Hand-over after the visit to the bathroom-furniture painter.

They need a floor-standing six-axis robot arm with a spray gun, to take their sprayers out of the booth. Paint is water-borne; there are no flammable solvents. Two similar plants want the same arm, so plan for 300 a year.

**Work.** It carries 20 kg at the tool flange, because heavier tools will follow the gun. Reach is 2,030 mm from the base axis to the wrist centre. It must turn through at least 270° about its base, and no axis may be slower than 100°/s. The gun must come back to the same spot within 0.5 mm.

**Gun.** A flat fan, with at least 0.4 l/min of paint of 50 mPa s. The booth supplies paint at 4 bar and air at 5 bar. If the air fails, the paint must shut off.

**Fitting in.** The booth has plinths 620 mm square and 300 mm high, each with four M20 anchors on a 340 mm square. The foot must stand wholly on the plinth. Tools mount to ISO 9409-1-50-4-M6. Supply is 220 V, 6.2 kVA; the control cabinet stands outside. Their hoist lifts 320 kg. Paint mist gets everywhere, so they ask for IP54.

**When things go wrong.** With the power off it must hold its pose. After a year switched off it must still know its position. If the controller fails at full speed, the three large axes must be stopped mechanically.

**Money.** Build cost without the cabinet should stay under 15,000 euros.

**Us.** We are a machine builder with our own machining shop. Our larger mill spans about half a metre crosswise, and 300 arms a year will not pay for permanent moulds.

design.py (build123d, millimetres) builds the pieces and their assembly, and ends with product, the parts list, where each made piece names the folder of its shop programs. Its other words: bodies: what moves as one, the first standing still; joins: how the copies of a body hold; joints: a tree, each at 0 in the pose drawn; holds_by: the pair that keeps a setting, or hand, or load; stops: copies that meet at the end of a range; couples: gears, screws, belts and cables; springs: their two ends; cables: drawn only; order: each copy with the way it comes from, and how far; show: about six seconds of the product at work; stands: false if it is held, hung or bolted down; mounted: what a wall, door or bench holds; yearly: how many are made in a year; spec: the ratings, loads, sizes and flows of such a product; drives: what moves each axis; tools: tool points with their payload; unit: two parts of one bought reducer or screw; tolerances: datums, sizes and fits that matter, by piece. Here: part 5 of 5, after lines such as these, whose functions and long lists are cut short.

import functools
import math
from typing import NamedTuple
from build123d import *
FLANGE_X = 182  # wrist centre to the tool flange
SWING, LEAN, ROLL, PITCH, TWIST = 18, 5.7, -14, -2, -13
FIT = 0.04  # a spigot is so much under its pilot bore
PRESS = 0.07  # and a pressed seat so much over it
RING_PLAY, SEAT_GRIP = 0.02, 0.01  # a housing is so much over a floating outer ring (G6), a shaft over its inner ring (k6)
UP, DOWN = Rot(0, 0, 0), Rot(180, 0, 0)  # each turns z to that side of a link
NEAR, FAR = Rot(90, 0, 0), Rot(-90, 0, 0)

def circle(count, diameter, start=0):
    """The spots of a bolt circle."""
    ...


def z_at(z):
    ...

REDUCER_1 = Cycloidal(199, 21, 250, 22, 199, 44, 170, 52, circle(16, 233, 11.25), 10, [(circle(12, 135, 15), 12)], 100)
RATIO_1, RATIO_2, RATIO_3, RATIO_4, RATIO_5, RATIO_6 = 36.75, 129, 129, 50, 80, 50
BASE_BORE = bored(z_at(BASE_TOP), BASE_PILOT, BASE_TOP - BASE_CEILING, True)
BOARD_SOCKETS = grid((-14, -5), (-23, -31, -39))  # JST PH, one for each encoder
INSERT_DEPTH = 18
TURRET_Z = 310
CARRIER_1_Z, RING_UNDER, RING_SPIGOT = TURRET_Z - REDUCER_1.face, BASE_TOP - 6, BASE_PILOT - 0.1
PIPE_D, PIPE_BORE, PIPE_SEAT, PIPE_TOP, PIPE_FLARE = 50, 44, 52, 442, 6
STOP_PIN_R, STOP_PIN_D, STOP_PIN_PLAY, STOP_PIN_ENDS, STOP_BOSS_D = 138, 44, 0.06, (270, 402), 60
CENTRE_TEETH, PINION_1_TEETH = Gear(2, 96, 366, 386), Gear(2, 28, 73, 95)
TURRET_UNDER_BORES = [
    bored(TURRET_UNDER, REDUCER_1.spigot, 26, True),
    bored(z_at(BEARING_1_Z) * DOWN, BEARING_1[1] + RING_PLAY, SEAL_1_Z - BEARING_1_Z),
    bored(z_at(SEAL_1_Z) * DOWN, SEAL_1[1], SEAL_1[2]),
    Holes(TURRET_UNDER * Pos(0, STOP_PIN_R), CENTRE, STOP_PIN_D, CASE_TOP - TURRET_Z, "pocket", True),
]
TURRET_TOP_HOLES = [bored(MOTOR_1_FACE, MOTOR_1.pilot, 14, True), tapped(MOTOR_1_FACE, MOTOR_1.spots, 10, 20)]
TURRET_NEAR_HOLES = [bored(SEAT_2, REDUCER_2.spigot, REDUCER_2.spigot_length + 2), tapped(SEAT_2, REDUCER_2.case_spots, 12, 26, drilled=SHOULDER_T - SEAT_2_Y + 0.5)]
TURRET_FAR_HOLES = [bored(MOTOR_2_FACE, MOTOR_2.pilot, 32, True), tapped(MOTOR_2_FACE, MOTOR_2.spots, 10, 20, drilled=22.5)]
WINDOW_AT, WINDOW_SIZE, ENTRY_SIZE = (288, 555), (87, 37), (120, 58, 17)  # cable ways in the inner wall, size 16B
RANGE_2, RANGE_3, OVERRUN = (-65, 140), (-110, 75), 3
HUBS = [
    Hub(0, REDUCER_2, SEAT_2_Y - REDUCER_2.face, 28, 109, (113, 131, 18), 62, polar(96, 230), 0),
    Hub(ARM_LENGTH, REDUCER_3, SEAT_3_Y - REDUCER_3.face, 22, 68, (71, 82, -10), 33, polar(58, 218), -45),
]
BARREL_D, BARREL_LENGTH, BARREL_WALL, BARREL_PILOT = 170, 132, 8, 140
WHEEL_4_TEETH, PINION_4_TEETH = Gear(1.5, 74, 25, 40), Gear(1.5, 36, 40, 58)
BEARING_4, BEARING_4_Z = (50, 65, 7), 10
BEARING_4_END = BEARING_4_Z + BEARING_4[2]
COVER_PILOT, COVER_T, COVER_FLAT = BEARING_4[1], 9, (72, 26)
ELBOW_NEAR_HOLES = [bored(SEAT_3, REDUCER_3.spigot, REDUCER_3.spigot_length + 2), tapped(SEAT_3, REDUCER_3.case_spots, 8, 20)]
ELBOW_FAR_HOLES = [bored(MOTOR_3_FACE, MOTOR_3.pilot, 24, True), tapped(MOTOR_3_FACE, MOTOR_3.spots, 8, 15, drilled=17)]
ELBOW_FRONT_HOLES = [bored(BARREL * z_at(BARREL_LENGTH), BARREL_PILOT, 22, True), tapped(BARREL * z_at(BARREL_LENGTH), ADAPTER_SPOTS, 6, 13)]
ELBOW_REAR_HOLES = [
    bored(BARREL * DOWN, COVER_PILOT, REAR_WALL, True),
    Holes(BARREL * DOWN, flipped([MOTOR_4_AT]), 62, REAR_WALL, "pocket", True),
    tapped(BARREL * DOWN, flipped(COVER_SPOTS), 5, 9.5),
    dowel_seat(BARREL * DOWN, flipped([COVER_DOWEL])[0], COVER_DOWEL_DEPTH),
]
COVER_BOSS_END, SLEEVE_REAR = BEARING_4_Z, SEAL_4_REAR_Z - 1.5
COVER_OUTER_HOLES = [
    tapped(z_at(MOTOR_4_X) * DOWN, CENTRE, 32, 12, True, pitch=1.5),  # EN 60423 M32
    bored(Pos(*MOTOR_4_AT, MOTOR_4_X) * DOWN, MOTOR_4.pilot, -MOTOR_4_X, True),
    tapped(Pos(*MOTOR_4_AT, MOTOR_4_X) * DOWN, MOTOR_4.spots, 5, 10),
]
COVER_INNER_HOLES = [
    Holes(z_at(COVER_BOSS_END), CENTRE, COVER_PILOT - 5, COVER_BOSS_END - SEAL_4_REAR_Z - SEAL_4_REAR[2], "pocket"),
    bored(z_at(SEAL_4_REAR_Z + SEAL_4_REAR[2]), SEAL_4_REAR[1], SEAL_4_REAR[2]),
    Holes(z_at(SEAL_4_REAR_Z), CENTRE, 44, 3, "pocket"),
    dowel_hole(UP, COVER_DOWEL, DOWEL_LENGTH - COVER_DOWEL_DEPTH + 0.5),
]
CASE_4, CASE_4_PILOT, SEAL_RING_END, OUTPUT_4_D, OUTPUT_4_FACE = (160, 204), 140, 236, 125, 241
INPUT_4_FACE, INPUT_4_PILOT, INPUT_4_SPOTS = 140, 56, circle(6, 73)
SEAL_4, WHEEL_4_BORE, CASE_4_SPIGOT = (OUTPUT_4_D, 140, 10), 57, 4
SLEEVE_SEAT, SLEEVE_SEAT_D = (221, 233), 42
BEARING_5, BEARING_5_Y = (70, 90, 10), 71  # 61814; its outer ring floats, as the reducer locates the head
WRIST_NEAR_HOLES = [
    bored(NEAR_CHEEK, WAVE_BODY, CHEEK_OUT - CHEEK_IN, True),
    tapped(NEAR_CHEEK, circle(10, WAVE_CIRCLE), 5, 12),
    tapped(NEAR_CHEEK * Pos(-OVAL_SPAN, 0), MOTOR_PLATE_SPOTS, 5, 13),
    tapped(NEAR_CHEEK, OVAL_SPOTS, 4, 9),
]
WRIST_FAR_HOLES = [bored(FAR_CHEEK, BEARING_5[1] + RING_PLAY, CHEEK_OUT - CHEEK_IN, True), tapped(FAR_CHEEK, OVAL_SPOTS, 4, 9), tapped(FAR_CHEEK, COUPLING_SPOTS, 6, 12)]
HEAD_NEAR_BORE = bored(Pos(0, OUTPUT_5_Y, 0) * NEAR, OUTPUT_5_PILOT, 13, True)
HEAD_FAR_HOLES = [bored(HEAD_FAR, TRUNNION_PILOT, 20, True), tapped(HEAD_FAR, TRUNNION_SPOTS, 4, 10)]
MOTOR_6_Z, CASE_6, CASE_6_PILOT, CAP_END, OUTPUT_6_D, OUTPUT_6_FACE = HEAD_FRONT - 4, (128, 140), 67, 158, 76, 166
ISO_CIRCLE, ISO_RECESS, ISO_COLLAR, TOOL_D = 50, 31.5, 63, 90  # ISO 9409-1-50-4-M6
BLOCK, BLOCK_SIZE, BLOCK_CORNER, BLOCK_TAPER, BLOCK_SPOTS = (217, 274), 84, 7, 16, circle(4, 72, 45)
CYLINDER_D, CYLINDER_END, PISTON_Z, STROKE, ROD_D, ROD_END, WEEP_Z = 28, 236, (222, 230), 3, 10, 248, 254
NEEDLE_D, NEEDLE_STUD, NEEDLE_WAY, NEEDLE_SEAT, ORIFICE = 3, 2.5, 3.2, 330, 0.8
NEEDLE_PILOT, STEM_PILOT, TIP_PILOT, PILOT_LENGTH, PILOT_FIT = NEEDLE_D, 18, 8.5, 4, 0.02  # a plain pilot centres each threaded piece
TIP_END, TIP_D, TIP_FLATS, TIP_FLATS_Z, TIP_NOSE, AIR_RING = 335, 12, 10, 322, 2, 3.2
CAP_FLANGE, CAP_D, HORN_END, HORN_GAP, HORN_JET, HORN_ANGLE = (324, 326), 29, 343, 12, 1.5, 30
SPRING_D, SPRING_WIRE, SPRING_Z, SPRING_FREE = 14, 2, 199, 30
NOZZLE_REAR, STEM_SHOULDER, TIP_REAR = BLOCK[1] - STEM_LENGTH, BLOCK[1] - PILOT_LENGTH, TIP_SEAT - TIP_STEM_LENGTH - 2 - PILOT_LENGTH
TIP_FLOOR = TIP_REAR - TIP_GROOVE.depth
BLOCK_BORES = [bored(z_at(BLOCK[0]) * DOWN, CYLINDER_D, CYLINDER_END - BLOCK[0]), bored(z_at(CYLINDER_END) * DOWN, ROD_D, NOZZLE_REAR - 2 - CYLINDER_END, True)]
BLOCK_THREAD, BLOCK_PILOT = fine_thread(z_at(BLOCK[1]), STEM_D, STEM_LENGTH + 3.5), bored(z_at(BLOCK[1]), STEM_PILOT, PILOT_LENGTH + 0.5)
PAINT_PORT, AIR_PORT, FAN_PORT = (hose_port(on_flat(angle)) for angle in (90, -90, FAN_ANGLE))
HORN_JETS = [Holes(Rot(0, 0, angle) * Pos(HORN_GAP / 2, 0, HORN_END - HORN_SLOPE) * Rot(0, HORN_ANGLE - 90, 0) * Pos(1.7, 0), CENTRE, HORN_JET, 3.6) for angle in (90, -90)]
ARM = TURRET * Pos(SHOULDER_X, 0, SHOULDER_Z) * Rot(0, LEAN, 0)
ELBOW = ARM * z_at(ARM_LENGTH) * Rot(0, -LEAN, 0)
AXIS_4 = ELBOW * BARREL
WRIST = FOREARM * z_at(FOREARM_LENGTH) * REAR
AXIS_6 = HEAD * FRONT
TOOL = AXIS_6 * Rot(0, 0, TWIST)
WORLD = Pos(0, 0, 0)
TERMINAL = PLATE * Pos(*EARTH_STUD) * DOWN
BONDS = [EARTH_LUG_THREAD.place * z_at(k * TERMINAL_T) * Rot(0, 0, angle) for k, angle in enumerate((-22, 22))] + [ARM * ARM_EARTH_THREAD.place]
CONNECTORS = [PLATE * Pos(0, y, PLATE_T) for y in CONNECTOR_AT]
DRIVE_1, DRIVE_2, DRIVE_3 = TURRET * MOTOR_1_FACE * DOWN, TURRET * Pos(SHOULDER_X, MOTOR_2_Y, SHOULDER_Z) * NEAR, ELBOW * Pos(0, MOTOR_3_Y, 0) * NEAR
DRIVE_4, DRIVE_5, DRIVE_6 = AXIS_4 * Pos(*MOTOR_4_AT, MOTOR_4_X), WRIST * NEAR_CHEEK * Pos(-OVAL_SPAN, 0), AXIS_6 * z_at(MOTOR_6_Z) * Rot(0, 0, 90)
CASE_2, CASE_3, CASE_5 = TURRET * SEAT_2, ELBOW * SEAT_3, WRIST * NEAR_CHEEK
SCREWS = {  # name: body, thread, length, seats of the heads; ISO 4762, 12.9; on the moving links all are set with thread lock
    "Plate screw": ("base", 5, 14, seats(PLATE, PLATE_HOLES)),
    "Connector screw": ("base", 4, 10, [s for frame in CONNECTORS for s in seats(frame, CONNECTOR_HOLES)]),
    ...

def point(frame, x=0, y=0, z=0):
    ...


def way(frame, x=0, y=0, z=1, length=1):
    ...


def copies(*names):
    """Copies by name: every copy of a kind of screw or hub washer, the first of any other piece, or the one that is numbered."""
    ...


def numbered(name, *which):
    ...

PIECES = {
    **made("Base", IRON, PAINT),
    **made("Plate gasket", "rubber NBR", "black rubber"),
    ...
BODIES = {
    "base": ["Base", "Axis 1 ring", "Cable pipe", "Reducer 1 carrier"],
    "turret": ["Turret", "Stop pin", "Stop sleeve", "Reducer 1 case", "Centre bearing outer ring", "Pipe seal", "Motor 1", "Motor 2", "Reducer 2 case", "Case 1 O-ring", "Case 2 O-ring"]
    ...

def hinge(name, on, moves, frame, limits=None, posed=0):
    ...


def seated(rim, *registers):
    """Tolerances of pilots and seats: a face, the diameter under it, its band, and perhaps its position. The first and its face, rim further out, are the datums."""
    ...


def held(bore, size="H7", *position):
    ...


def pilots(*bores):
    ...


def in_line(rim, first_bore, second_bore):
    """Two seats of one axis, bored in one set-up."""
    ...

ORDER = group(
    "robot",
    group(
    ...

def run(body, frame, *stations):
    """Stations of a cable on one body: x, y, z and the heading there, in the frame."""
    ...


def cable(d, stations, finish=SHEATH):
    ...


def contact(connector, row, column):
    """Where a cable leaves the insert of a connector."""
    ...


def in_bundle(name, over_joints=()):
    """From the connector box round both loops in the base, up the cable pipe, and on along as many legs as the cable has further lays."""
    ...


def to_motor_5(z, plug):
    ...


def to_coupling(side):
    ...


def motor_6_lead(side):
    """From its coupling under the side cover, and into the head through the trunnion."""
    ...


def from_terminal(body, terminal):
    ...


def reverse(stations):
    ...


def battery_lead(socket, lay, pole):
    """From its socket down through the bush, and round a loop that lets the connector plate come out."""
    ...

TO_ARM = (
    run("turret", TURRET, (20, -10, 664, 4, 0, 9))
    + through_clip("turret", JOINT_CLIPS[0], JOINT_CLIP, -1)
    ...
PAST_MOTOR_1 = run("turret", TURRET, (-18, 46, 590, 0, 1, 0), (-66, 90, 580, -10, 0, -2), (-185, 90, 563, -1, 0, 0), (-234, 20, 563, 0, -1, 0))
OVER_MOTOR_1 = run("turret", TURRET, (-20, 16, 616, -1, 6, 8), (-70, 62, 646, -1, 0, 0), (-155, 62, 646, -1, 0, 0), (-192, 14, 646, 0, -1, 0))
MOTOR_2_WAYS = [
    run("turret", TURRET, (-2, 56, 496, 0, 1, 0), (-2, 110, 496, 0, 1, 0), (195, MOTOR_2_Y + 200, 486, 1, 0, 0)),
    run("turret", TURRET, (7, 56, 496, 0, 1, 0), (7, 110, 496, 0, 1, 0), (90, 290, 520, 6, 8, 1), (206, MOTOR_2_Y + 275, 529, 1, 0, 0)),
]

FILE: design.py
MOTOR_CABLES = [  # diameter and way: each motor's power cable, then its encoder cable
    (10, contact(0, 5, 1) + in_bundle("power 1") + PAST_MOTOR_1),
    (6, contact(1, 5, 1) + in_bundle("encoder 1") + OVER_MOTOR_1),
    (12, contact(0, 3, 1) + in_bundle("power 2") + MOTOR_2_WAYS[0]),
    (6, contact(1, 1, 1) + in_bundle("encoder 2") + MOTOR_2_WAYS[1]),
    (9, contact(0, 0, -1) + in_bundle("power 3") + run("elbow", ELBOW, (-116, 24, 44, 1, 9, 2), (-92, 100, 66, 3, 9, 3), (-20, 161, 92, 1, 0, 0))),
    (6, contact(1, 0, 1) + in_bundle("encoder 3") + run("elbow", ELBOW, (-126, 20, 34, 0, 1, 0), (-84, 160, 50, 3, 9, 2), (-14, 234, 75, 1, 0, 0))),
    (7, contact(0, 5, -1) + in_bundle("power 4") + run("elbow", ELBOW, (-142, -20, 100, 0, 0, 1), (-122, 12, 172, 5, 8, 3), (-96, 57, 179, 0, 1, 0))),
    (6, contact(1, 5, -1) + in_bundle("encoder 4") + run("elbow", ELBOW, (-150, -12, 105, -2, 1, 9), (-160, 59, 179, 0, 1, 0))),
    (6, contact(0, 1, 1) + in_bundle("power 5") + to_motor_5(13, "Small power plug")),
    (5.5, contact(1, 3, -1) + in_bundle("encoder 5") + to_motor_5(-13, "Small encoder plug")),
    (6, contact(0, 0, 1) + in_bundle("power 6") + to_coupling(1)),
    (5.5, contact(1, 0, -1) + in_bundle("encoder 6") + to_coupling(-1)),
    (6, motor_6_lead(1)),
    (5.5, motor_6_lead(-1)),
]
EARTH_WIRES = [  # 2.5 mm2: from the power connector to the base (longer than the phases) and to the plate, and from the base to the lower arm
    from_terminal("base", BONDS[0])
    + run("base", WORLD, (-212, -12, 116, 1, 0, 0), (-150, -44, 66, 5, -3, -4), (20, -84, 40, 1, 0, 0), (56, -50, 44, 0, 1, 0), (20, -16, 56, -1, 0, 0), (-205, -40, 124, -10, 0, 1))
    + run("base", CONNECTORS[0], (0, -10, -INSERT_DEPTH, 0, 0, 1)),
    from_terminal("base", TERMINAL) + run("base", TERMINAL, (28, 0, 14.6, 0, 0, 1), (28, -15, 29, 0, -1, 0)) + run("base", CONNECTORS[0], (3, 0, -INSERT_DEPTH, 0, 0, 1)),
    from_terminal("base", BONDS[1])
    + run("base", WORLD, (-212, 12, 114, 1, 0, 0))
    + in_bundle("earth", TO_ARM)
    + run("lower arm", ARM, (-22, -50, WINDOW_AT[0] - 14, -5, -8, -2))
    + reverse(from_terminal("lower arm", BONDS[2])),
]
BATTERY_LEADS = [battery_lead(socket, lay, pole) for socket, lay, pole in zip(BOARD_SOCKETS, circle(6, 4.2, 150), range(-15, 16, 6))]

product = {
    "name": "Six-axis industrial robot arm with spray gun",
    "yearly": 300,
    "pieces": PIECES,
    "bodies": {body: copies(*names, *(name for name, screw in SCREWS.items() if screw[0] == body)) for body, names in BODIES.items()},
    "joins": [
        [*copies(a, b), how]
        for a, b, how in (
            *((f"Cell holder-{k}", "Battery board", "solder") for k in (1, 2, 3)),
            *((f"Backup cell-{k}", f"Cell holder-{k}", "snap") for k in (1, 2, 3)),
            ("Lead bush", "Base", "press"),
            ("Cable pipe", "Axis 1 ring", "press"),
            ("Centre bearing inner ring", "Centre gear", "press"),
            ("Stop sleeve", "Stop pin", "press"),
            ("Pipe seal", "Turret", "press"),
            ("Wheel 4", "Drive shaft", "press"),
            ("Shaft bearing inner ring", "Drive shaft", "press"),
            ("Shaft snap ring", "Drive shaft", "snap"),
            ("Bore snap ring", "Elbow housing", "snap"),
            ("Sleeve seal", "Rear cover", "press"),
            ("Forearm seal", "Seal ring", "press"),
            ("Cable sleeve", "Reducer 4 output", "press"),
            ("Trunnion bearing inner ring", "Trunnion", "press"),
            ("Trunnion snap ring", "Trunnion", "snap"),
            ("Power coupling", "Lead clip-2", "clamp"),
            ("Encoder coupling", "Lead clip-3", "clamp"),
            ("Needle", "Piston", "glue"),  # thread lock
            *((f"Dowel-{k + 1}", seat, "press") for k, seat in enumerate(("Base", "Reducer 2 carrier", "Reducer 3 carrier", "Elbow housing", "Reducer 4 output", "Wrist body", "Tool flange", "Reducer 1 carrier"))),
        )
    ],
    "joints": [
        hinge("axis 1", "base", "turret", z_at(TURRET_Z), (-155, 155), SWING),
        hinge("axis 2", "turret", "lower arm", CASE_2 * DOWN, RANGE_2, LEAN),  # past 129 degrees the elbow needs a plinth under the base
        hinge("axis 3", "lower arm", "elbow", CASE_3 * DOWN, RANGE_3, -LEAN),
        hinge("axis 4", "elbow", "forearm", AXIS_4 * z_at(CASE_4[1]), (-180, 180), ROLL),
        hinge("axis 5", "forearm", "head", WRIST * FAR, (-115, 115), PITCH),
        hinge("axis 6", "head", "tool", AXIS_6 * z_at(CAP_END), (-360, 360), TWIST),
        hinge("centre gear", "turret", "centre gear", z_at(CENTRE_TEETH.z0)),
        hinge("rotor 1", "turret", "rotor 1", DRIVE_1 * DOWN),
        hinge("rotor 2", "turret", "rotor 2", DRIVE_2 * DOWN),
        hinge("rotor 3", "elbow", "rotor 3", DRIVE_3 * DOWN),
        hinge("shaft 4", "elbow", "shaft 4", AXIS_4 * z_at(INPUT_4_FACE)),
        hinge("rotor 4", "elbow", "rotor 4", DRIVE_4),
        hinge("input 5", "forearm", "input 5", CASE_5 * DOWN),
        hinge("rotor 5", "forearm", "rotor 5", DRIVE_5 * DOWN),
        hinge("rotor 6", "head", "rotor 6", DRIVE_6),
        {"name": "needle", "type": "slide", "on": "tool", "moves": "needle", "at": point(TOOL, z=PISTON_Z[1]), "axis": way(TOOL * DOWN), "range": [0, STROKE], "holds_by": "load"},
    ],
    "stops": [{"joint": "needle", "at": 0, "between": copies("Needle", "Nozzle tip")}, {"joint": "needle", "at": STROKE, "between": copies("Piston", "Gun adapter")}],
    "springs": [{"copy": "Needle spring-1", "from": ["tool", point(TOOL, z=SPRING_Z)], "to": ["needle", point(TOOL, z=PISTON_Z[0])]}],
    "couples": [
        {"follows": "centre gear", "drive": "axis 1", "ratio": -RATIO_1, "between": copies("Reducer 1 input", "Reducer 1 carrier"), "unit": True},
        {"follows": "rotor 1", "drive": "centre gear", "ratio": -CENTRE_TEETH.teeth / PINION_1_TEETH.teeth, "between": copies("Pinion 1", "Centre gear")},
        {"follows": "rotor 2", "drive": "axis 2", "ratio": RATIO_2, "between": copies("Reducer 2 input gear", "Reducer 2 carrier"), "unit": True},
        {"follows": "rotor 3", "drive": "axis 3", "ratio": -RATIO_3, "between": copies("Reducer 3 input gear", "Reducer 3 carrier"), "unit": True},
        {"follows": "shaft 4", "drive": "axis 4", "ratio": -RATIO_4, "between": copies("Reducer 4 wave generator", "Reducer 4 output"), "unit": True},
        {"follows": "rotor 4", "drive": "shaft 4", "ratio": -WHEEL_4_TEETH.teeth / PINION_4_TEETH.teeth, "between": copies("Pinion 4", "Wheel 4")},
        {"follows": "input 5", "drive": "axis 5", "ratio": -RATIO_5, "between": copies("Reducer 5 wave generator", "Reducer 5 output"), "unit": True},
        {"follows": "rotor 5", "drive": "input 5", "between": numbered("Pulley", 1, 2), "belt": "Toothed belt-1"},
        {"follows": "rotor 6", "drive": "axis 6", "ratio": -RATIO_6, "between": copies("Reducer 6 wave generator", "Reducer 6 output"), "unit": True},
    ],
    # Each rating is the lesser of motor x ratio x efficiency and what the reducer bears, rounded.
    # In normal motion the controller limits axis 2 to 3,600 N m and axis 3 to 1,000, for the bearings of axes 1 and 4.
    "drives": [
        {"joint": "axis 1", "by": copies("Motor 1", "Motor 1 rotor"), "rated": 900, "peak": 2400, "speed": 122, "brake": True},
        {"joint": "axis 2", "by": copies("Motor 2", "Motor 2 rotor"), "rated": 1550, "peak": 3900, "speed": 163, "brake": True},
        {"joint": "axis 3", "by": copies("Motor 3", "Motor 3 rotor"), "rated": 660, "peak": 1900, "speed": 136, "brake": True},
        {"joint": "axis 4", "by": copies("Motor 4", "Motor 4 rotor"), "rated": 135, "peak": 400, "speed": 273, "brake": True},
        {"joint": "axis 5", "by": copies("Motor 5", "Motor 5 rotor"), "rated": 63, "peak": 137, "speed": 300, "brake": True},
        {"joint": "axis 6", "by": copies("Motor 6", "Motor 6 rotor"), "rated": 39, "peak": 98, "speed": 375, "brake": True},
    ],
    "tools": [{"on": "Tool flange-1", "at": point(TOOL, z=FLANGE_X), "payload_kg": 20}],
    # Electrics. The cabinet (220 V, 6.2 kVA) holds the six servo drives, the supplies, the safety relay and the safety monitor; it is left out.
    # 310 V DC link, 30 A: drives 1 to 6 -> power connector -> U, V, W and earth of each motor's power cable.
    #   Rated / peak amperes and cores: motor 1 10 / 30, 2.5 mm2; motor 2 16 / 48, 4 mm2; motor 3 8 / 24, 1.5 mm2;
    #   motor 4 4 / 12, 0.75 mm2; motors 5 and 6 2.6 / 7.8, 0.5 mm2. Motors 1 and 3 take one 40 A contact a phase, motor 2 two.
    #   Of the 16 A contacts, nine feed motors 4 to 6, and seven the brakes and their return. Motor 6 is fed through the two couplings.
    # 24 V, 5 A: each drive's brake output -> two more cores of the same cable -> the spring brake (0.3 to 1 A).
    # 5 V, 1.5 A: each drive's encoder port -> signal connector -> encoder cable (supply, RS-485 and battery pairs).
    # 3.6 V, 0.65 mA: three backup cells, each through its own fuse and diode on the battery board -> six leads -> the battery pairs at the
    #   signal connector. Their 7.2 Ah last 460 days switched off; they are changed one at a time, with the cabinet on or off.
    # Stop: emergency stop, gate, enabling switch and safety monitor open two channels that take the torque off and let the brakes close.
    # Earth: power connector -> wires to the bare lug in the base and to the zinc-plated plate. From the lug, a wire bonds the lower arm,
    #   and each motor's earth core the link that carries it. The M8 screw outside, on a masked boss, bonds the base to the booth.
    #   Adapter and gun block are nickel-plated, so that the nozzle's charge runs off through the flange and the teeth of reducer 6.
    "cables": [*(cable(*c) for c in MOTOR_CABLES), *(cable(3.5, wire, "green plastic") for wire in EARTH_WIRES), *(cable(2, lead, "red plastic") for lead in BATTERY_LEADS)],
    "tolerances": {  # the large pilots and the press seats are held closer than the mill's and lathe's usual
        "Base": seated(20, *pilots(BASE_BORE)),
        "Axis 1 ring": seated(
            -12,
            (z_at(CARRIER_1_Z + 3), REDUCER_1.carrier, "H7"),
            (z_at(RING_UNDER) * DOWN, PIPE_SEAT, "JS7", 0.05),
            (z_at(RING_UNDER) * DOWN, RING_SPIGOT, "h8", 0.1),
        ),
        "Turret": seated(  # the gear centres of axis 1 stray by 0.14 at most, of the 0.27 that their backlash allows
            18,
            held(TURRET_UNDER_BORES[0]),
            held(TURRET_UNDER_BORES[1], "JS6", 0.04),
            held(TURRET_UNDER_BORES[2], "H8", 0.1),
            held(TURRET_UNDER_BORES[3], "H8", 0.2),
            held(TURRET_TOP_HOLES[0], "H7", 0.07),
            *pilots(TURRET_NEAR_HOLES[0], TURRET_FAR_HOLES[0]),
        ),
        "Stop pin": seated(-4, (z_at(TURRET_Z) * DOWN, STOP_PIN_D - STOP_PIN_PLAY, "h8")),
        "Lower arm": seated(5, *pilots(*(hub.pilot for hub in HUBS))),
        "Elbow housing": seated(10, held(ELBOW_FRONT_HOLES[0]), held(ELBOW_REAR_HOLES[0], "H7", 0.03), *pilots(ELBOW_NEAR_HOLES[0], ELBOW_FAR_HOLES[0])),
        "Rear cover": seated(-1.5, (z_at(COVER_BOSS_END), COVER_PILOT - FIT, "h7"), held(COVER_OUTER_HOLES[1], "H7", 0.05), held(COVER_INNER_HOLES[1], "H8", 0.05)),
        "Wrist body": in_line(8, WRIST_NEAR_HOLES[0], WRIST_FAR_HOLES[0]),
        "Head": in_line(12, HEAD_FAR_HOLES[0], HEAD_NEAR_BORE),
        "Adapter ring": seated(3, (z_at(CASE_4[0]), CASE_4_PILOT, "H7"), (z_at(BARREL_LENGTH), BARREL_PILOT - FIT, "h7", 0.03)),
        "Seal ring": seated(3, (z_at(CASE_4[1]) * DOWN, CASE_4_PILOT, "H8")),
        "Cable pipe": seated(1, (z_at(RING_UNDER) * DOWN, PIPE_SEAT + PRESS, "js7")),
        "Drive shaft": seated(
            4,
            (z_at(INPUT_4_FACE), INPUT_4_PILOT, "H7"),
            (z_at(WHEEL_4_TEETH.z1), WHEEL_4_BORE + PRESS, "js7", 0.03),
            (z_at(BEARING_4_END), BEARING_4[0] + SEAT_GRIP, "js6", 0.035),
        ),
        "Trunnion": seated(1, (z_at(BEARING_5_Y + BEARING_5[2]), BEARING_5[0] + SEAT_GRIP, "js6")),
        "Cable sleeve": seated(0.3, (z_at(SLEEVE_SEAT[1]), SLEEVE_SEAT_D + PRESS, "js7")),
        "Tool flange": seated(3, (z_at(FLANGE_X), ISO_RECESS, "H7"), (z_at(FLANGE_X), ISO_COLLAR, "h8", 0.05)),
        "Gun block": seated(6, held(BLOCK_PILOT), held(BLOCK_BORES[1], "H7", 0.03)),
        "Nozzle": seated(6, (z_at(BLOCK[1]), STEM_PILOT - PILOT_FIT, "h7"), (z_at(TIP_FLOOR + PILOT_LENGTH), TIP_PILOT, "H7", 0.03)),
        "Nozzle tip": seated(-0.8, (z_at(TIP_REAR) * DOWN, TIP_PILOT - PILOT_FIT, "h7")),
    },
    "order": ORDER,
    "stands": False,
    "mounted": ["Base-1"],
    "show": [
        {"move": {"axis 1": -70, "axis 2": 25, "axis 3": 10, "axis 5": -30}, "seconds": 1.2},
        {"move": {"needle": STROKE}, "seconds": 0.2},
        {"move": {"axis 1": 35, "axis 4": 40, "axis 6": 90}, "seconds": 1.4},
        {"move": {"axis 2": 45, "axis 3": 25, "axis 5": -65}, "seconds": 0.6},
        {"move": {"axis 1": -70, "axis 4": -40, "axis 6": -90}, "seconds": 1.4},
        {"move": {"needle": 0}, "seconds": 0.2},
        {"move": {f"axis {k}": 0 for k in range(1, 7)}, "seconds": 1.2},
    ],
    "spec": {
        "grams": 290000,
        "volts": 220,
        "watts": 6200,
        "ip": 54,  # of forearm, wrist, motors and connectors; the base is open to the floor and through its cable pipe
        "flows": [  # hoses, regulators and solenoid valves belong to the booth
            {"of": "paint", "bar": 4, "in": point(TOOL * PAINT_PORT.place, z=-3), "out": point(TOOL, z=TIP_END - 1), "open": {"needle": STROKE}, "shut": {"needle": 0}, "bore": ORIFICE},
            {"of": "air", "bar": 5, "in": point(TOOL * AIR_PORT.place, z=-3), "out": point(TOOL, (TIP_NOSE + AIR_RING) / 4, z=TIP_END - 0.5), "bore": (AIR_RING - TIP_NOSE) / 2},
            {"of": "air", "bar": 5, "in": point(TOOL * FAN_PORT.place, z=-3), "out": point(TOOL * HORN_JETS[0].place, z=-0.8), "bore": HORN_JET},
        ],
    },
}
